Press toolmakers need a compact nitrogen gas spring to return strippers, pads and cams. The space they can give it holds only one small coil spring, which is too weak. A flat plate presses on it, square within 0.5 degrees. The spring stands in a drained pocket and is screwed down from below. Some tools hold it in a flange instead, by a 3 mm wire ring.

It works among die lubricant and metal dust. If it is overcharged, heated by a fire or flooded with lubricant, it must let its gas go before the housing breaks. The customer's toolroom must be able to empty it, renew its wearing parts and recharge it.

The maker is a turning and milling shop. It will make no forging, casting or moulding tools for this job.

| Need | Target or limit |
|---|---|
| Working stroke | 12.7 mm, the die's travel; a further 0.5 mm overrun does no harm |
| Starting force at 20 °C | at least 3.5 kN |
| Force at the end of a fast stroke | at most 2 times the starting force |
| Height, die closed / open | at most 70 / 85 mm |
| Pocket | 38.5 mm bore; nothing stands below the base |
| Fixing | two M6 screws 25 mm apart, reaching in 6 mm |
| Flange ring | centred 6.5 mm above the base, 0.8 mm deep |
| Charging set | up to 150 bar; M6 stud 6 mm long, sealing under a 12 mm hexagon |
| Duty | 80 strokes a minute, closing at up to 0.4 m/s |
| Surroundings | 5 to 60 °C |
| Volume | 4,000 a year |

## Design

**Force from 150 bar, in a 38.5 mm hole**

The charging set stops at 150 bar, and I want some of that in hand. At 138 bar, 3.5 kN needs 254 mm² of pressed area, or an 18 mm rod. A 16 mm rod has 201 mm² and would need 174 bar. I take 19.05 mm (3/4 in), because bushes, seals and wipers are stocked for it. Its 285 mm² gives 13.8 × 285 = 3.93 kN. A 25 mm rod would run at a lower pressure, but with the same seal section its gland would be 31.4 mm across. That leaves no wall under the largest cap thread I can fit, M33.

The seal can sit on the rod or on a piston. A piston in a 27 mm chamber has twice the area, but it also sweeps 7.3 cm³ out of about 12.7. The pressure then rises 2.3 times even in a slow stroke, and the limit is 2. So I seal on the rod and let gas pass round its head. The rod sweeps only 285 × 12.7 = 3.6 cm³.

That still needs gas volume. A solid rod would leave about 8.7 cm³, and 8.7/5.1 is 1.7 before any heating. I drill the rod 14 mm wide and 29 mm deep from its inner end, which adds 4.6 cm³. The total is 13.3 cm³, or 12.8 after 0.5 ml of oil. Dense nitrogen in a fast stroke follows an exponent of about 1.85, so the rise is (12.8/9.18)^1.85 = 1.85 times.

For strength I take a 150 bar charge at 71 °C, since working heat adds to the 60 °C surroundings: 150 × 344/293 × 1.85 = 326 bar. Real nitrogen gains a little more on warming, so I design for 335 bar, which is 9.5 kN on the rod.

**Letting the gas go**

A spring-loaded relief valve can weep and shut again, which hides an overcharge. A bursting disc stays open and shows that something went wrong. I choose a bought nickel disc for 517 bar ±5%, so the working peak is 0.65 of its rating. The housing must then hold 543 bar.

The disc is soldered into the inner end of a brass plug in the base, and gas presses its rings onto the pocket's floor. The plug's hole opens into the chamber under both the edge and the hollow of the rod's head, so the head can't cover it. The plug has a G1/8 thread and the filling port M6, so the two plugs can't be swapped.

The plug's outlet faces the pocket's floor, which could close it. So I mill a slot 6 mm wide and 2 mm deep right across the base, through the plug's recess. The pocket is 0.5 mm wider than the body. Even if the spring leans on one wall, the slot's two ends together open 10 × 0.5 = 5.0 mm² into that gap, and the plug's 2.5 mm hole has 4.9 mm².

**Where the filling valve lies**

The charging stud needs 6 mm of thread, with an 11 mm valve cartridge behind it. Set upright in the base, that stack reaches 21 mm deep and adds about 5 mm to the height. Laid crosswise at 9.5 mm above the base, it fits in a floor 16 mm thick. A 5 mm drilling leads from it up into the chamber. The price is that the pocket covers the port, so the spring is lifted out to recharge it.

Both plugs sit in flat recesses 15 mm wide and 3.5 mm deep, and their heads end inside the outline. The chamber narrows from 27 to 25 mm at its floor, which keeps 3.0 mm of steel behind the port's recess. The port's recess also interrupts the flange ring's groove over about 14 mm. A plug head 14 mm wide and 2.2 mm high would stand 0.5 mm into the ring's path there. I make it 11 mm wide, like its seal, and 1.5 mm high. Its top then lies 19 − 3.5 + 1 + 1.5 = 18.0 mm from the axis, and the ring's inside at 19 − 0.8 = 18.2 mm, so the ring passes over it.

**Closing the mouth**

A wire ring could hold the cap, but the cap must be pushed inward to fit such a ring, and I want the parts below it clamped. I use an M33 x 1.5 thread. At 100 N m it clamps with about 100/(0.16 × 0.033) = 19 kN. The gas lifts with (731 − 285) × 33.5 = 15 kN at the peak.

A one-piece cap would need a closed groove, with a stiff U-cup folded into it through a 19 mm hole. I split it. The end cap's gland is open toward the gas, so the seal slides in whole. A bearing cap then shuts the gland and carries the bronze bush. It is clamped between a ledge in the body and the end cap's nose, and it also stops the rod's head.

At 543 bar with the rod out, the cap pulls with 731 × 54.3 = 40 kN. The body's section at the thread relief is 263 mm², so it sees 151 MPa. The 3.75 mm wall round the seal bore sees 251 MPa of hoop stress at its inner face. The end cap's 2.5 mm wall round its gland sees about 300 MPa. Quenched and tempered 42CrMo4 yields above 600 MPa in this size. The outer shoulder does leave only 0.8 mm of wall at the very mouth. How far the thread spreads it, and fatigue at the sharp corners of the gland and thread relief, must still be worked out before release.

**End of travel**

At full stroke the rod stands 1 mm above the cap. An overrun beyond that lands the plate on the cap, with the rod's head still 0.5 mm off the floor. An empty rod can be pushed 0.5 mm below the cap's face.

**Making it**

At 4,000 a year, with no forming tools, the steel parts and the brass plug are turned from bar.

- **Body:** the seal bore and thread are cut in one chucking so that they run true. The ports are then drilled and tapped, the slot is milled across the base, and the outside is zinc plated. Taps need room, so each M6 mounting hole is tapped 8 mm deep for 6 mm of full thread.
- **End cap:** 42CrMo4, zinc plated, with two milled spanner notches.
- **Bearing cap:** 42CrMo4, left plain. Its bush seat and spigot are cut together.
- **Rod:** 42CrMo4. The shank is induction hardened, ground to 18.98 mm and chromed 0.015 mm thick. The head stays tough, because it takes the blow at the stop. An undercut lets the grinding wheel run out.
- **Port plug:** free-cutting steel, zinc plated, with a sawn slot.
- **Label:** polyester film, cut on a steel-rule die.

I buy the bush, rod seal, wiper, O-rings, backup ring, bonded seal, valve cartridge and disc.

**Putting it together**

1. Solder the disc into the brass plug, fit its O-ring and screw it into the base.
2. Press the bush into the bearing cap and slide this onto the rod.
3. Fit seal, wiper, backup ring and O-ring to the end cap, and pass it over the rod's tapered end.
4. Put locking compound on the thread and screw the group in.
5. Pull the rod out by a handle in its M6 hole. Add oil through the filling port, fit the valve, charge and test.
6. Fit the port plug with its bonded seal, then the label.

**Check against the brief**

| Target | Verdict |
|---|---|
| Stroke 12.7 mm, 0.5 overrun | Travel met: 13.7 mm before the plate meets the cap. The disc's life with overruns is to be tested |
| Start at least 3.5 kN | Met: 3.93 kN at 138 bar |
| End force at most 2 times | About 1.85 by estimate; to be tested |
| Height 70 / 85 mm | Met: 63.0 / 75.7 mm |
| 38.5 mm pocket, flush base | Met: 38.2 mm over the label; the brass plug's head ends 0.5 mm inside the base face |
| M6 screws, 25 mm apart | Met: 6 mm of full thread |
| Flange ring | Met: groove at 6.5 mm, 0.8 mm deep. The port interrupts it over about 14 mm, where the ring passes about 0.2 mm above the plug's head |
| Charging set | Met: 6 mm of free thread and a flat 15 mm seat |
| 80 strokes a minute, 0.4 m/s | To be tested; I expect the stock U-cup to reach about 0.5 m/s |
| 5 to 60 °C | To be tested, with seal life among lubricant and dust |
| Gas released before the housing breaks | To be tested: the steel parts are sized for 543 bar, but the bought valve, rod seal and bonded seal are rated at 400. That covers the 335 bar peak, and above 400 a leak lets the gas go too. If the valve gives way, the port plug still holds it in: over the bonded seal's 8.25 mm, 543 bar pushes with 53.5 × 54.3 = 2.9 kN, or 167 MPa in the plug's 4.7 mm neck and about 116 MPa of shear where its slotted head joins the shank. Cold-drawn, its steel yields near 400 MPa, or 230 in shear. The slot across the base keeps the disc's outlet open on the pocket's floor |
| Empty, renew and recharge in the toolroom | Met: the valve vents it, the cap unscrews by its notches, and seals and bush are stock parts. The worn bush is bored out, because the bearing cap's lip covers its end |
| 4,000 a year, no forming tools | Met: turned and milled from bar |

Some weak spots stay open. One bush 12.7 mm long guides the rod, so side load must be kept off it. A plate 0.5 degrees out of square isn't covered yet: the rod can lean only about 0.2 degrees in the bush, so the plate bears on its edge, and 9.5 kN × 8.9 mm puts up to 85 N m on the bush. The rod's flat end must be crowned. The plate then bears on the rim of its M6 hole, 3.2 mm off the axis, so the bush must still be shown by calculation to carry about 30 N m. When the spring stands upright the oil lies in the base, and the seal lives on its grease and the oil-filled bush. An overrun raises the peak above 335 bar and uses up some of the disc's margin, so the disc's life needs a test too. I would advise users to leave a tenth of the stroke unused where they can.

design.py (build123d, millimetres) builds the pieces and their assembly, and ends with product, the parts list, where each made piece names the folder of its shop programs. Its other words: bodies: what moves as one, the first standing still; joins: how the copies of a body hold; joints: a tree, each at 0 in the pose drawn; holds_by: the pair that keeps a setting, or hand, or load; flexible: thin and springy; stops: copies that meet at the end of a range; springs: their two ends; order: each copy with the way it comes from, and how far; show: about six seconds of the product at work; stands: false if it is held, hung or bolted down; mounted: what a wall, door or bench holds; comes_out: pulls right out; part_of: the larger machine; in_place: wound, tied or threaded where it sits; yearly: how many are made in a year; spec: the ratings, loads, sizes and flows of such a product; fills: oil, gas, sand, potting or vacuum in a vessel, not drawn.

FILE: design.py
"""Nitrogen gas spring for press dies: 1/2 in stroke, 3.9 kN at 138 bar."""
import math

from build123d import *


INCH = 25.4
STROKE = INCH / 2
ROD_PROUD, ROD_SUNK = 1, 0.5  # at full stroke and pushed home: an overstroke lands on the cap before the rod bottoms
TRAVEL = STROKE + ROD_PROUD + ROD_SUNK
CHARGE_BAR, PEAK_BAR = 138, 335  # nominal with the rod out; real nitrogen, charged to 150, after a fast full stroke at 71 C
CHAMFER, EDGE = 0.5, 0.2
PLAY = 0.04  # comes off the rod and the spigots
SQUEEZED = 0.8  # of an O-ring's cord
POINT = math.tan(math.radians(20)) / 2  # length of a 140 degree drill's point, in diameters
CONE = math.tan(math.radians(60)) / 2  # the same for the 60 degree cone that leads the valve in and stops it

# Rod, with the stock inch sizes of its bush, seal and wiper
ROD_D, CHROME = 0.75 * INCH, 0.015
SHANK_D = ROD_D - PLAY - 2 * CHROME  # as ground, under the plating
ROD_LEAD, ROD_TIP_D = 1.5, 17.8  # lead-in for the seals
HEAD_D, HEAD_T = 24, 3.2  # gas passes round it
HOLLOW_D, HOLLOW_L = 14, 29
PULLER_TAPPED, PULLER_DRILLED = 8, 10  # M6 for a T-handle
UNDERCUT_D, UNDERCUT_L = 18.6, 1.5  # run-out for the grinding wheel
BUSH_D, BUSH_L, BUSH_TIGHT = 0.875 * INCH, 0.5 * INCH, 0.06
GLAND_D, SEAL_H, SEAL_ROOM = INCH, 3 / 16 * INCH, 5.5
WIPER_GROOVE, WIPER_H, WIPER_LIP_D, WIPER_SUNK = 3.15, 4.5, 23, 1.5

# M6 holes are countersunk, and their tapped depths include 2 pitches for the tap's lead
M6, M6_PITCH = 6, 1
M6_CORE, M6_MOUTH = M6 - M6_PITCH, M6 + 2 * EDGE

# Body: z runs from the base to the mouth, and the fill port lies along +x
BODY_D, BODY_L = 38, 52
SHOULDER = [(35, BODY_L), (36.5, 50.5), (BODY_D, 47.5)]
RING_Z, RING_D, RING_DEEP = 6.5, 3, 0.8  # round groove for a flange's wire ring
MOUNT_APART, MOUNT_ANGLE = 25, -45
MOUNT_TAPPED, MOUNT_DRILLED = 8, 11
FLOOR_D, FLOOR_Z, CHAMBER_D = 25, 16, 27
TAPER_Z, CHAMBER_Z = 18, 20  # the chamber narrows to keep 3 of wall behind the port's seat
LEDGE_Z = FLOOR_Z + HEAD_T + TRAVEL
BORE_D, BORE_Z = 30.5, 41.8  # seal bore H8
THREAD_D, THREAD_PITCH = 33, 1.5  # M33 x 1.5: its crests clear the cap's O-ring
THREAD_CORE = THREAD_D - THREAD_PITCH
RELIEF_D, RELIEF_Z, RELIEF_W = 33.3, 43, 2.5
SEAT_D, SEAT_DEEP = 15, 3.5  # flat seats of both plugs

# Fill port: M6 under a flat face, as on die springs of this size; the valve sits deeper in the same thread. Depths from the body's outside
PORT_Z = 9.5
PORT_TAPPED, PORT_DRILLED = 16, 17.5  # takes a charging stud of 6 in front of the valve
VALVE_BORE, VALVE_REAMED = 4, 22  # H7
ROOM_D, ROOM_DEEP = 3.8, 26
PASSAGE_D, PASSAGE_X = 5, -7  # from the valve up into the chamber

# Rupture port: G1/8 (ISO 228) under an O-ring recess, drilled through into the chamber
RUPTURE_R, RUPTURE_ANGLE = 10, -105
RUPTURE_D, RUPTURE_PITCH, RUPTURE_CORE = 9.728, 0.907, 8.8
RUPTURE_TAPPED, RUPTURE_DRILLED = 14, FLOOR_Z + 0.5
RECESS_D, RECESS_DEEP, RECESS_LEAD = 10.9, SEAT_DEEP + 2.2, 0.4
OUTLET_W, OUTLET_DEEP = 6, 2  # slot right across the base, so that the pocket's floor can't shut the gas in

# Bearing cap, and end cap with z from its nose
FLANGE_D, FLANGE_T, BEARING_L, BEARING_LIP_D = 30.2, 2.8, 14.3, 19.5
SPIGOT_D = GLAND_D - PLAY - BUSH_TIGHT / 3  # the bush swells it by a third of its interference
NOSE_Z = LEDGE_Z + FLANGE_T
TOP_Z, RIM_D, RIM_T = 62, 35, 7
CAP_L = TOP_Z - NOSE_Z
NECK_D, NECK_Z, NECK_W = 30.5, BODY_L - NOSE_Z, TOP_Z - RIM_T - BODY_L  # upper groove, and the thread's relief
NOTCH_D, NOTCH_DEEP = 5, 5
CAP_THREAD_Z = 7.5
LAND_D, LAND_L, LAND_OPEN = ROD_D + 0.2, 1.5, 20  # backs the seal, then opens so that a leaning rod clears it
CAP_RING, CAP_GROOVE_Z, CAP_GROOVE_W, BACKUP_T = (28, 1.5), 1.3, 3.15, 1
CAP_GROOVE_D = BORE_D - 2 * SQUEEZED * CAP_RING[1]
HEEL_Z = BEARING_L - FLANGE_T + SEAL_ROOM
WIPER_Z = CAP_L - WIPER_SUNK - WIPER_H
ROD_L = TOP_Z - ROD_SUNK - FLOOR_Z

# Plugs, with z from the face under the head
PLUG_D, PORT_HEAD_D, PLUG_RIM, CROWN_D, CROWN_H = 14, 11, 0.9, 6, 1.5  # a flange's wire ring passes over the port plug's head
SLOT_W, SLOT_DEEP, SLOT_SAW, SLOT_ANGLE = 2, 1.1, 32, 12
PLUG_L, COLLAR_L, PLUG_NECK_D, PLUG_NECK_W = 7, 0.5, 4.7, 1.5  # a collar centres the seal above the thread's relief
WASHER_D, WASHER_WEB, WASHER_BORE, WASHER_T, WASHER_LIP = 11, 8.25, 6.7, 1, 0.15  # bonded seal M6
RUPTURE_HEAD, SOCKET_AF, SOCKET_MOUTH = 3, 5, 6
RUPTURE_L, RUPTURE_NECK_W, PLUG_RING = 8, 2, (8.5, 1.5)
SOCKET_DEEP, SOCKET_DRILLED = 4, 4.5
DISC_D, DISC_T, VENT_D = 6, 1.5, 2.5
FOIL_T, DOME_R, DOME_Z = 0.15, 1.8, 1.2
POCKET_D = DISC_D + 0.1  # gas presses the disc's rings onto its floor, and the solder only seals

# Filling valve, a cartridge, with z from its nose
VALVE_L, VALVE_STOP, VALVE_THREAD_Z, VALVE_SHANK, VALVE_SLOT = 11, 3.5, 7, 4.7, 1
VALVE_RING, VALVE_GROOVE_Z, VALVE_GROOVE_W = (2.5, 0.8), 0.9, 1.2
VALVE_GROOVE_D = VALVE_BORE - 2 * SQUEEZED * VALVE_RING[1]
VALVE_SEAT_D, THROAT_D, CAGE_D, VALVE_MOUTH = 2.4, 1.8, 2.8, 3.6
SPRING_WIRE, SPRING_D, SPRING_Z, SPRING_L, LIFT = 0.25, 2.6, 4, 5, 1.5  # the spring is 7 long when free
POPPET_D, POPPET_T, STEM_D = 2.6, 1, 0.7
BAR_Z, BAR_T = SPRING_Z + SPRING_L, 0.7  # the stem's flattened end keeps poppet and spring in the cartridge

LABEL_Z, LABEL_W = 28, 19
LABEL_T, LABEL_WRAP = 0.1, 340

PORT_TURN, NOTCH_TURN, LABEL_TURN = 125, 180, 260

# Turned contours as (diameter, z), each from the end at which it is cut
BODY_OUTSIDE = [*SHOULDER, (BODY_D, CHAMFER), (BODY_D - 2 * CHAMFER, 0)]
BODY_INSIDE = [(THREAD_CORE, RELIEF_Z), (BORE_D, BORE_Z), (BORE_D, LEDGE_Z), (CHAMBER_D, LEDGE_Z), (CHAMBER_D, CHAMBER_Z), (FLOOR_D, TAPER_Z)]
CAP_OUTSIDE = [(BORE_D - PLAY - 2 * EDGE, 0), (BORE_D - PLAY, EDGE), (BORE_D - PLAY, CAP_THREAD_Z),
               (THREAD_D, CAP_THREAD_Z + 0.75 * THREAD_PITCH), (THREAD_D, NECK_Z + NECK_W), (RIM_D - 2 * CHAMFER, NECK_Z + NECK_W),
               (RIM_D, NECK_Z + NECK_W + CHAMFER), (RIM_D, CAP_L - EDGE), (RIM_D - 2 * EDGE, CAP_L)]
CAP_INSIDE = [(GLAND_D + 2 * CHAMFER, 0), (GLAND_D, 3 * CHAMFER), (GLAND_D, HEEL_Z), (LAND_D, HEEL_Z), (LAND_D, CAP_L)]
CAP_RELIEF = [(LAND_OPEN, WIPER_Z), (LAND_D, HEEL_Z + LAND_L)]
BEARING_OUTSIDE = [(SPIGOT_D - 2 * EDGE, BEARING_L), (SPIGOT_D, BEARING_L - EDGE), (SPIGOT_D, FLANGE_T),
                   (FLANGE_D, FLANGE_T), (FLANGE_D, EDGE), (FLANGE_D - 2 * EDGE, 0)]
BEARING_INSIDE = [(BUSH_D + 2 * EDGE, BEARING_L), (BUSH_D, BEARING_L - CHAMFER), (BUSH_D, BEARING_L - BUSH_L),
                  (BEARING_LIP_D, BEARING_L - BUSH_L), (BEARING_LIP_D, EDGE), (BEARING_LIP_D + 2 * EDGE, 0)]
ROD_SHANK = [(ROD_TIP_D, ROD_L), (SHANK_D, ROD_L - ROD_LEAD), (SHANK_D, HEAD_T + UNDERCUT_L)]
ROD_UNDERCUT = [(UNDERCUT_D, HEAD_T + UNDERCUT_L - CHAMFER), (UNDERCUT_D, HEAD_T)]
ROD_HEAD = [(HEAD_D - 2 * EDGE, HEAD_T), (HEAD_D, HEAD_T - EDGE), (HEAD_D, EDGE), (HEAD_D - 2 * EDGE, 0)]
PLUG_SHANK = [(M6 - 1.4 * M6_PITCH, -PLUG_L), (M6, 0.7 * M6_PITCH - PLUG_L), (M6, 0), (PORT_HEAD_D - 2 * EDGE, 0), (PORT_HEAD_D, EDGE)]
PLUG_CROWN = [(PORT_HEAD_D, PLUG_RIM - EDGE), (PORT_HEAD_D - 2 * EDGE, PLUG_RIM), (CROWN_D, CROWN_H)]
RUPTURE_SHANK = [(RUPTURE_D - 1.4 * RUPTURE_PITCH, -RUPTURE_L), (RUPTURE_D, 0.7 * RUPTURE_PITCH - RUPTURE_L), (RUPTURE_D, 0),
                 (PLUG_D - 2 * EDGE, 0), (PLUG_D, EDGE)]
RUPTURE_TOP = [(PLUG_D, RUPTURE_HEAD - EDGE), (PLUG_D - 2 * EDGE, RUPTURE_HEAD)]
VALVE_OUTSIDE = [(VALVE_BORE - PLAY - 2 * EDGE, 0), (VALVE_BORE - PLAY, EDGE), (VALVE_BORE - PLAY, VALVE_STOP - CONE * (M6_CORE - VALVE_BORE + PLAY)),
                 (VALVE_SHANK, VALVE_STOP - CONE * (M6_CORE - VALVE_SHANK)), (VALVE_SHANK, VALVE_THREAD_Z),
                 (M6, VALVE_THREAD_Z + CHAMFER), (M6, VALVE_L - CHAMFER), (M6 - 2 * CHAMFER, VALVE_L)]
VALVE_INSIDE = [(VALVE_MOUTH, VALVE_L), (VALVE_MOUTH, BAR_Z - LIFT), (CAGE_D, BAR_Z - LIFT), (CAGE_D, SPRING_Z), (THROAT_D, SPRING_Z),
                (THROAT_D, (VALVE_SEAT_D - THROAT_D) / 2), (VALVE_SEAT_D, 0)]
POPPET_OUTSIDE = [(POPPET_D, -POPPET_T), (POPPET_D, (VALVE_SEAT_D - POPPET_D) / 2), (STEM_D, (VALVE_SEAT_D - STEM_D) / 2), (STEM_D, BAR_Z)]


def outline(*points):
    """A closed half section through (diameter, z) points, to be revolved about z."""
    return Face(Wire.make_polygon([(d / 2, 0, z) for d, z in points]))


def core(*contour):
    """The half section between a contour and the axis."""
    ends = [(0, z) for d, z in (contour[-1], contour[0]) if d]
    return outline(*contour, *ends)


def band(inner, outer, z, width):
    """The half section of a ring or groove that begins at z."""
    return outline((inner, z), (outer, z), (outer, z + width), (inner, z + width))


def drilled(d, depth):
    """The half section of a hole that runs up from z = 0 and ends in the drill's point."""
    return core((d, 0), (d, depth), (0, depth + POINT * d))


def tapped(depth, core_depth):
    """The half section of a countersunk M6 hole that runs up from z = 0."""
    return core((M6_MOUTH, 0), (M6, EDGE), (M6, depth), (M6_CORE, depth), (M6_CORE, core_depth), (0, core_depth + POINT * M6_CORE))


def on_base(angle, r):
    """A place on the base, with z into the body."""
    return Pos(r * math.cos(math.radians(angle)), r * math.sin(math.radians(angle)))


FLIP = Rot(180, 0, 0)
FILL_PORT = Location(Plane((BODY_D / 2, 0, PORT_Z), x_dir=(0, 1, 0), z_dir=(-1, 0, 0)))
RUPTURE_PORT = on_base(RUPTURE_ANGLE, RUPTURE_R)
MOUNTS = [on_base(MOUNT_ANGLE + turn, MOUNT_APART / 2) for turn in (0, 180)]


def make_body():
    with BuildPart() as fill:  # seat, thread, stop cone, the valve's bore and the room behind it
        revolve(band(0, SEAT_D, 0, SEAT_DEEP))
        revolve(Pos(0, 0, SEAT_DEEP) * tapped(PORT_TAPPED - SEAT_DEEP, PORT_DRILLED - SEAT_DEEP))
        revolve(core((M6_CORE, PORT_DRILLED), (0, PORT_DRILLED + CONE * M6_CORE)))
        revolve(band(0, VALVE_BORE, 0, VALVE_REAMED))
        revolve(drilled(ROOM_D, ROOM_DEEP))
    with BuildPart() as rupture:  # seat, O-ring recess, thread and core
        revolve(core((SEAT_D, 0), (SEAT_D, SEAT_DEEP), (RECESS_D + 2 * RECESS_LEAD, SEAT_DEEP), (RECESS_D, SEAT_DEEP + RECESS_LEAD), (RECESS_D, RECESS_DEEP)))
        revolve(band(0, RUPTURE_D, 0, RUPTURE_TAPPED))
        revolve(band(0, RUPTURE_CORE, 0, RUPTURE_DRILLED))
    with BuildPart() as mount:
        revolve(tapped(MOUNT_TAPPED, MOUNT_DRILLED))
    with BuildPart() as passage:
        revolve(drilled(PASSAGE_D, FLOOR_Z - PORT_Z))
    with BuildPart() as body:
        revolve(core(*BODY_OUTSIDE))
        revolve(core((THREAD_D + 2 * EDGE, BODY_L), (THREAD_D, BODY_L - EDGE), (THREAD_D, RELIEF_Z),
                     *BODY_INSIDE, (FLOOR_D, FLOOR_Z)), mode=Mode.SUBTRACT)
        revolve(band(0, RELIEF_D, RELIEF_Z, RELIEF_W), mode=Mode.SUBTRACT)
        with Locations((0, 0, RING_Z)):
            Torus((BODY_D + RING_D) / 2 - RING_DEEP, RING_D / 2, mode=Mode.SUBTRACT)
        with Locations(FILL_PORT):
            add(fill.part, mode=Mode.SUBTRACT)
        with Locations(RUPTURE_PORT):
            add(rupture.part, mode=Mode.SUBTRACT)
        Box(2 * BODY_D, OUTLET_W, 2 * OUTLET_DEEP, rotation=(0, 0, RUPTURE_ANGLE), mode=Mode.SUBTRACT)
        with Locations(*MOUNTS):
            add(mount.part, mode=Mode.SUBTRACT)
        with Locations(Pos(PASSAGE_X, 0, FLOOR_Z) * FLIP):
            add(passage.part, mode=Mode.SUBTRACT)
    return body.part


def make_end_cap():
    with BuildPart() as cap:
        revolve(outline(*CAP_OUTSIDE, *reversed(CAP_INSIDE)))
        revolve(band(CAP_GROOVE_D, RIM_D, CAP_GROOVE_Z, CAP_GROOVE_W), mode=Mode.SUBTRACT)
        revolve(band(NECK_D, RIM_D, NECK_Z, NECK_W), mode=Mode.SUBTRACT)
        revolve(band(0, GLAND_D, WIPER_Z, WIPER_GROOVE), mode=Mode.SUBTRACT)
        revolve(band(0, WIPER_LIP_D, WIPER_Z, WIPER_H + WIPER_SUNK), mode=Mode.SUBTRACT)
        revolve(core(*CAP_RELIEF), mode=Mode.SUBTRACT)
        with BuildSketch(Plane.XY.offset(CAP_L)):  # spanner notches
            with PolarLocations(RIM_D / 2, 2):
                Circle(NOTCH_D / 2)
        extrude(amount=-NOTCH_DEEP, mode=Mode.SUBTRACT)
    return cap.part


def make_bearing_cap():
    with BuildPart() as cap:
        revolve(outline(*BEARING_OUTSIDE, *reversed(BEARING_INSIDE)))
    return cap.part


def make_rod():
    with BuildPart() as rod:
        revolve(core(*ROD_SHANK, *ROD_UNDERCUT, *ROD_HEAD))
        revolve(drilled(HOLLOW_D, HOLLOW_L), mode=Mode.SUBTRACT)
        revolve(Pos(0, 0, ROD_L) * FLIP * tapped(PULLER_TAPPED, PULLER_DRILLED), mode=Mode.SUBTRACT)
    return rod.part


def make_port_plug():
    with BuildPart() as plug:
        revolve(core(*PLUG_SHANK, *PLUG_CROWN))
        revolve(band(PLUG_NECK_D, PLUG_D, -COLLAR_L - PLUG_NECK_W, PLUG_NECK_W), mode=Mode.SUBTRACT)
        with Locations((0, 0, CROWN_H - SLOT_DEEP + SLOT_SAW / 2)):
            Cylinder(SLOT_SAW / 2, SLOT_W, rotation=(90, 0, 0), mode=Mode.SUBTRACT)
    return plug.part


def make_bonded_seal_ring():
    with BuildPart() as ring:
        revolve(band(WASHER_WEB, WASHER_D, 0, WASHER_T))
    return ring.part


def make_bonded_seal_lip():
    """It stands out of the steel ring on both sides, and is squeezed by that much."""
    crest = (2 * WASHER_BORE + WASHER_WEB) / 3
    below = [(WASHER_BORE, 0.3 * WASHER_T), (crest - EDGE, -WASHER_LIP), (crest + EDGE, -WASHER_LIP), (WASHER_WEB, 0)]
    with BuildPart() as lip:
        revolve(outline(*below, *[(d, WASHER_T - z) for d, z in reversed(below)]))
    return lip.part


def make_rupture_plug():
    top = Pos(0, 0, RUPTURE_HEAD) * FLIP
    with BuildPart() as plug:
        revolve(core(*RUPTURE_SHANK, *RUPTURE_TOP))
        revolve(band(PLUG_RING[0], PLUG_D, -RUPTURE_NECK_W, RUPTURE_NECK_W), mode=Mode.SUBTRACT)
        revolve(band(0, POCKET_D, -RUPTURE_L, DISC_T), mode=Mode.SUBTRACT)
        Hole(VENT_D / 2)
        revolve(top * drilled(SOCKET_AF, SOCKET_DRILLED), mode=Mode.SUBTRACT)
        revolve(top * core((SOCKET_MOUTH, 0), (0, SOCKET_MOUTH / 2)), mode=Mode.SUBTRACT)
        with BuildSketch(Plane.XY.offset(RUPTURE_HEAD)):
            RegularPolygon(SOCKET_AF / 2, 6, major_radius=False)
        extrude(amount=-SOCKET_DEEP, mode=Mode.SUBTRACT)
    return plug.part


def make_rupture_disc():
    """A foil, domed away from the gas at z = 0, that is sold welded between two rings with rounded edges."""
    with BuildPart() as disc:
        with BuildSketch(Plane.XZ):
            with Locations((0, DOME_Z - DOME_R)):
                Circle(DOME_R)
                Circle(DOME_R - FOIL_T, mode=Mode.SUBTRACT)
            Rectangle(DISC_D / 2, DISC_T, align=Align.MIN, mode=Mode.INTERSECT)
        revolve()
        revolve(band(VENT_D, DISC_D, 0, DISC_T))  # both rings as one
    return disc.part


def make_valve_body():
    with BuildPart() as valve:
        revolve(outline(*VALVE_OUTSIDE, *VALVE_INSIDE))
        revolve(band(VALVE_GROOVE_D, M6, VALVE_GROOVE_Z, VALVE_GROOVE_W), mode=Mode.SUBTRACT)
        with Locations((0, 0, VALVE_L)):
            Box(VALVE_SLOT, M6, 2 * VALVE_SLOT, mode=Mode.SUBTRACT)
    return valve.part


def make_poppet():
    with BuildPart() as poppet:
        revolve(core(*POPPET_OUTSIDE))
        with BuildSketch(Plane.XY.offset(BAR_Z)):
            SlotOverall(VALVE_MOUTH - EDGE / 2, STEM_D + EDGE / 2)
        extrude(amount=BAR_T)
    return poppet.part


def make_valve_spring():
    with BuildPart() as spring:
        revolve(band(SPRING_D - 2 * SPRING_WIRE, SPRING_D, 0, SPRING_L))
    return spring.part


def make_label():
    with BuildPart() as label:
        revolve(band(BODY_D, BODY_D + 2 * LABEL_T, 0, LABEL_W), revolution_arc=LABEL_WRAP)
    return label.part


def make_guide_bush():
    """Sold oversize, and pressed in on a sizing mandrel that sets its bore."""
    with BuildPart() as bush:
        revolve(band(ROD_D, BUSH_D + BUSH_TIGHT, 0, BUSH_L))
        chamfer(bush.edges().filter_by(GeomType.CIRCLE), 1.5 * EDGE)
    return bush.part


def make_rod_seal():
    """A U-cup as fitted: heel at z = 0, lips toward the gas at +z. Its section is in shares of width and height."""
    shares = [(0.5, 0.55), (0.3, 1), (0.12, 1), (0, 0.82), (0.05, 0.4), (0.02, 0.06), (0.07, 0)]
    shares += [(1 - w, h) for w, h in reversed(shares[1:])]
    with BuildPart() as seal:
        revolve(outline(*[(SHANK_D + w * (GLAND_D - SHANK_D), h * SEAL_H) for w, h in shares]))
    return seal.part


def make_wiper():
    """Its foot lies in the groove, and its lip leans outward onto the rod."""
    foot, bore = WIPER_GROOVE - EDGE / 2, SHANK_D
    with BuildPart() as wiper:
        revolve(outline((bore + 2 * CHAMFER, 0), (GLAND_D, 0), (GLAND_D, foot), (WIPER_LIP_D - 2 * CHAMFER, foot), (bore + 2 * CHAMFER, WIPER_H),
                        (bore - 2 * EDGE, WIPER_H), (bore - 2 * EDGE, WIPER_H - CHAMFER), (bore + 2 * CHAMFER, foot / 2)))
    return wiper.part


def make_backup_ring():
    with BuildPart() as ring:
        revolve(band(CAP_GROOVE_D, BORE_D, 0, BACKUP_T))
    return ring.part


def make_o_ring(bore, cord):
    with BuildPart() as ring:
        Torus((bore + cord) / 2, cord / 2)
    return ring.part


def lying(turn):
    """The spring's axis, with the base at x = 0, the rod toward -x, and the piece's x turned about it."""
    return Location(Plane((0, 0, BODY_D / 2), x_dir=(0, math.cos(math.radians(turn)), math.sin(math.radians(turn))), z_dir=(-1, 0, 0)))


def point(place, z=0):
    return tuple((place * Pos(0, 0, z)).position)


def way(place):
    return tuple(place.z_axis.direction)


BODY = lying(PORT_TURN)
CAP = lying(NOTCH_TURN) * Pos(0, 0, NOSE_Z)
PORT_SEAT = BODY * FILL_PORT * Pos(0, 0, SEAT_DEEP) * FLIP
PORT_PLUG = PORT_SEAT * Pos(0, 0, WASHER_T) * Rot(0, 0, SLOT_ANGLE)
RUPTURE_PLUG = BODY * RUPTURE_PORT * Pos(0, 0, SEAT_DEEP) * FLIP
VALVE = BODY * FILL_PORT * Pos(0, 0, PORT_DRILLED + VALVE_STOP) * FLIP

if __name__ == "__main__":
    backup_z = CAP_GROOVE_Z + CAP_GROOVE_W - BACKUP_T
    assembly = Compound(children=[
        BODY * make_body(),  # Body-1
        CAP * make_end_cap(),  # End cap-1
        BODY * Pos(0, 0, LEDGE_Z) * make_bearing_cap(),  # Bearing cap-1
        BODY * Pos(0, 0, LEDGE_Z + BEARING_L - BUSH_L) * make_guide_bush(),  # Guide bush-1
        BODY * Pos(0, 0, FLOOR_Z) * make_rod(),  # Rod-1
        CAP * Pos(0, 0, HEEL_Z) * FLIP * make_rod_seal(),  # Rod seal-1
        CAP * Pos(0, 0, WIPER_Z) * make_wiper(),  # Wiper-1
        CAP * Pos(0, 0, backup_z - CAP_RING[1] / 2) * make_o_ring(*CAP_RING),  # Cap O-ring-1
        CAP * Pos(0, 0, backup_z) * make_backup_ring(),  # Backup ring-1
        VALVE * make_valve_body(),  # Valve body-1
        VALVE * Pos(0, 0, VALVE_GROOVE_Z + VALVE_GROOVE_W / 2) * make_o_ring(*VALVE_RING),  # Valve O-ring-1
        VALVE * make_poppet(),  # Poppet-1
        VALVE * Pos(0, 0, SPRING_Z) * make_valve_spring(),  # Valve spring-1
        PORT_PLUG * make_port_plug(),  # Port plug-1
        PORT_SEAT * make_bonded_seal_ring(),  # Bonded seal ring-1
        PORT_SEAT * make_bonded_seal_lip(),  # Bonded seal lip-1
        RUPTURE_PLUG * make_rupture_plug(),  # Rupture plug-1
        RUPTURE_PLUG * Pos(0, 0, -RUPTURE_L) * make_rupture_disc(),  # Rupture disc-1
        RUPTURE_PLUG * Pos(0, 0, -RUPTURE_NECK_W / 2) * make_o_ring(*PLUG_RING),  # Plug O-ring-1
        lying(LABEL_TURN) * Pos(0, 0, LABEL_Z) * make_label(),  # Label-1
    ])


def thread(male, d, pitch, start, end, place=Location()):
    return {"male": male, "d": d, "pitch": pitch, "from": point(place, start), "to": point(place, end)}


def o_ring(size):
    return {"bought": "ORING {}x{}".format(*size), "material": "rubber NBR"}  # of 90 Shore A


OUT, BACK, FILL, INWARD = way(BODY), way(BODY * FLIP), way(VALVE), way(BODY * FILL_PORT)
PLUG_OUT = 360 * math.ceil(PLUG_L / M6_PITCH)
NEWTONS_A_BAR = math.pi * ROD_D**2 / 40
CARTRIDGE = {"bought": "gas spring filling valve M6, spring-loaded cartridge, 400 bar", "material": "stainless steel 303", "finish": "stainless steel"}
BONDED_SEAL = {"bought": "bonded seal M6, 6.7 x 11 x 1, nitrile, 400 bar"}

product = {
    "name": "Nitrogen gas spring, 12.7 mm stroke",
    "yearly": 4000,
    "pieces": {  # the 42CrMo4 bar is bought quenched and tempered
        "Body": {"folder": "body", "material": "alloy steel 42CrMo4", "finish": "zinc steel", "threads": [
            thread(False, THREAD_D, THREAD_PITCH, RELIEF_Z + RELIEF_W, BODY_L),
            thread(False, M6, M6_PITCH, SEAT_DEEP, PORT_TAPPED, FILL_PORT),
            thread(False, RUPTURE_D, RUPTURE_PITCH, RECESS_DEEP, RUPTURE_TAPPED, RUPTURE_PORT),
            *[thread(False, M6, M6_PITCH, 0, MOUNT_TAPPED, hole) for hole in MOUNTS]]},
        "End cap": {"folder": "end_cap", "material": "alloy steel 42CrMo4", "finish": "zinc steel",
                    "threads": [thread(True, THREAD_D, THREAD_PITCH, CAP_THREAD_Z, NECK_Z)]},
        "Bearing cap": {"folder": "bearing_cap", "material": "alloy steel 42CrMo4", "finish": "steel"},
        "Rod": {"folder": "rod", "material": "alloy steel 42CrMo4", "finish": "chrome",
                "threads": [thread(False, M6, M6_PITCH, ROD_L - PULLER_TAPPED, ROD_L)]},
        "Port plug": {"folder": "port_plug", "material": "free-cutting steel 11SMnPb30", "finish": "zinc steel",
                      "threads": [thread(True, M6, M6_PITCH, -PLUG_L, -COLLAR_L - PLUG_NECK_W)]},
        "Rupture plug": {"folder": "rupture_plug", "material": "brass C360", "finish": "brass",
                         "threads": [thread(True, RUPTURE_D, RUPTURE_PITCH, -RUPTURE_L, -RUPTURE_NECK_W)]},
        "Label": {"folder": "label", "material": "PET", "finish": "#1c45a8 plastic", "flexible": True},
        "Valve body": {**CARTRIDGE, "grams": 1, "threads": [thread(True, M6, M6_PITCH, VALVE_THREAD_Z, VALVE_L)]},
        "Poppet": {**CARTRIDGE, "grams": 0.1},
        "Valve spring": {**CARTRIDGE, "material": "stainless spring steel 301", "grams": 0.02},
        "Rupture disc": {"bought": "miniature welded rupture disc 6 x 1.5, domed nickel foil, lot-tested, 517 bar +-5%", "material": "nickel alloy 200",
                         "finish": "nickel", "grams": 0.3},
        "Bonded seal ring": {**BONDED_SEAL, "material": "zinc steel", "finish": "zinc steel", "grams": 0.32},
        "Bonded seal lip": {**BONDED_SEAL, "material": "rubber NBR", "finish": "black", "grams": 0.02},
        "Guide bush": {"bought": "sintered bronze bush 3/4 x 7/8 x 1/2 in, oil-filled", "material": "sintered bronze", "finish": "bronze", "grams": 9},
        "Rod seal": {"bought": "hydraulic rod seal 19.05 x 25.4 x 4.76, polyurethane u-cup, 400 bar", "material": "polyurethane 93 shore a",
                     "finish": "blue", "grams": 1},
        "Wiper": {"bought": "snap-in rod wiper 19.05 x 25.4 x 4.5, polyurethane", "material": "rubber PU", "finish": "black rubber", "grams": 0.8},
        "Backup ring": {"bought": "PTFE backup ring 28.1 x 30.5 x 1, scarf cut", "material": "PTFE", "finish": "white plastic", "grams": 0.2, "flexible": True},
        "Cap O-ring": o_ring(CAP_RING),
        "Valve O-ring": o_ring(VALVE_RING),
        "Plug O-ring": o_ring(PLUG_RING),
    },
    # End cap, valve body and rupture plug unscrew for service only, and count with the cylinder; the bonded seal comes off with its plug
    "bodies": {"cylinder": ["Body-1"], "rod": ["Rod-1"], "poppet": ["Poppet-1"], "plug": ["Port plug-1", "Bonded seal ring-1", "Bonded seal lip-1"]},
    # The end cap's thread clamps the bearing cap on its ledge, and has a locking compound
    "joins": [["Guide bush-1", "Bearing cap-1", "press"], ["Rupture disc-1", "Rupture plug-1", "solder"], ["Label-1", "Body-1", "glue"]],
    "joints": [  # gas holds the rod out; without gas, the seal's friction keeps it where it is pushed
        {"name": "stroke", "type": "slide", "on": "cylinder", "moves": "rod", "at": point(CAP), "axis": OUT, "range": [0, TRAVEL], "holds_by": "load"},
        {"name": "valve", "type": "slide", "on": "cylinder", "moves": "poppet", "at": point(VALVE), "axis": INWARD, "range": [0, LIFT]},
        {"name": "plug", "type": "screw", "on": "cylinder", "moves": "plug", "at": point(PORT_PLUG), "axis": FILL, "pitch": M6_PITCH,
         "range": [0, PLUG_OUT], "comes_out": True},
    ],
    "stops": [
        {"joint": "stroke", "at": 0, "between": ["Rod-1", "Body-1"]},
        {"joint": "stroke", "at": TRAVEL, "between": ["Rod-1", "Bearing cap-1"]},
        {"joint": "valve", "at": 0, "between": ["Poppet-1", "Valve body-1"]},
        {"joint": "valve", "at": LIFT, "between": ["Poppet-1", "Valve body-1"]},
        {"joint": "plug", "at": 0, "between": ["Bonded seal ring-1", "Body-1"]},
    ],
    "springs": [{"copy": "Valve spring-1", "from": ["cylinder", point(VALVE, SPRING_Z)], "to": ["poppet", point(VALVE, BAR_Z)]}],
    "order": [  # threads are turned in, not pushed: end cap to 100 N m, rupture plug to 10, port plug to 3, valve to 1
        {"put": ["Body-1"]},
        {"group": "rupture plug", "steps": [
            {"put": ["Rupture plug-1"]},
            {"put": ["Rupture disc-1"], "from": OUT, "travel": 5},
            {"put": ["Plug O-ring-1"], "from": OUT, "travel": 10}]},
        {"put": ["@rupture plug"], "from": BACK, "travel": 15},
        {"group": "bearing", "steps": [
            {"put": ["Bearing cap-1"]},
            {"put": ["Guide bush-1"], "from": OUT, "travel": 15}]},
        {"group": "cap", "steps": [
            {"put": ["End cap-1"]},
            {"put": ["Rod seal-1"], "from": BACK, "travel": 20},
            {"put": ["Wiper-1"], "from": OUT, "travel": 8},
            {"put": ["Backup ring-1"], "in_place": "opened"},
            {"put": ["Cap O-ring-1"], "from": BACK, "travel": 6}]},
        {"group": "rod", "steps": [
            {"put": ["Rod-1"]},
            {"put": ["@bearing"], "from": OUT, "travel": 35},
            {"put": ["@cap"], "from": OUT, "travel": 35}]},
        {"put": ["@rod"], "from": OUT, "travel": 40},
        {"group": "valve", "steps": [
            {"put": ["Valve body-1", "Poppet-1", "Valve spring-1"]},
            {"put": ["Valve O-ring-1"], "from": INWARD, "travel": 5}]},
        {"put": ["@valve"], "from": FILL, "travel": 24},
        {"group": "port plug", "steps": [
            {"put": ["Port plug-1"]},
            {"put": ["Bonded seal ring-1", "Bonded seal lip-1"], "from": INWARD, "travel": 8}]},
        {"put": ["@port plug"], "from": FILL, "travel": 15},
        {"put": ["Label-1"], "in_place": "wound"},  # stuck on, once round the body
    ],
    "show": [
        {"move": {"plug": PLUG_OUT}, "seconds": 1},
        {"move": {"valve": LIFT}, "seconds": 0.2},
        {"move": {"stroke": TRAVEL}, "seconds": 1},
        {"move": {"valve": 0}, "seconds": 0.2},
        {"move": {"plug": 0}, "seconds": 1},
        *[{"move": {"stroke": TRAVEL - share * STROKE}, "seconds": 0.7} for share in (0.9, 0, 0.9, 0)],
    ],
    "fills": [{"in": "Body-1", "of": "nitrogen gas", "litres": 0.0092},  # with the rod home; 0.0133 with it out
              {"in": "Body-1", "of": "mineral oil", "litres": 0.0005}],
    "stands": False,
    "mounted": ["Body-1"],
    "part_of": "press die",
    "spec": {
        "size": [TOP_Z, BODY_D, BODY_D],
        "grams": 420,
        "mates": [["Body-1", "M6 port", point(PORT_SEAT), FILL], ["Body-1", "M6"], ["Body-1", "PCD 25"], ["Rod-1", "M6"]],
        "work": [{"drive": "stroke", "by": "fluid", "out": "stroke", "travel": TRAVEL, "newtons": round(CHARGE_BAR * NEWTONS_A_BAR, -2)}],
        "loads": [{"in": "Body-1", "bar": PEAK_BAR},
                  {"on": "Rod-1", "newtons": round(PEAK_BAR * NEWTONS_A_BAR, -2), "way": BACK, "at": point(BODY, FLOOR_Z + ROD_L)}],
        "flows": [{"of": "nitrogen", "bar": CHARGE_BAR, "in": point(VALVE, VALVE_L), "out": point(BODY, FLOOR_Z + HOLLOW_L / 2),
                   "open": {"valve": LIFT}, "shut": {"valve": 0}, "bore": 1.5}],
    },
}
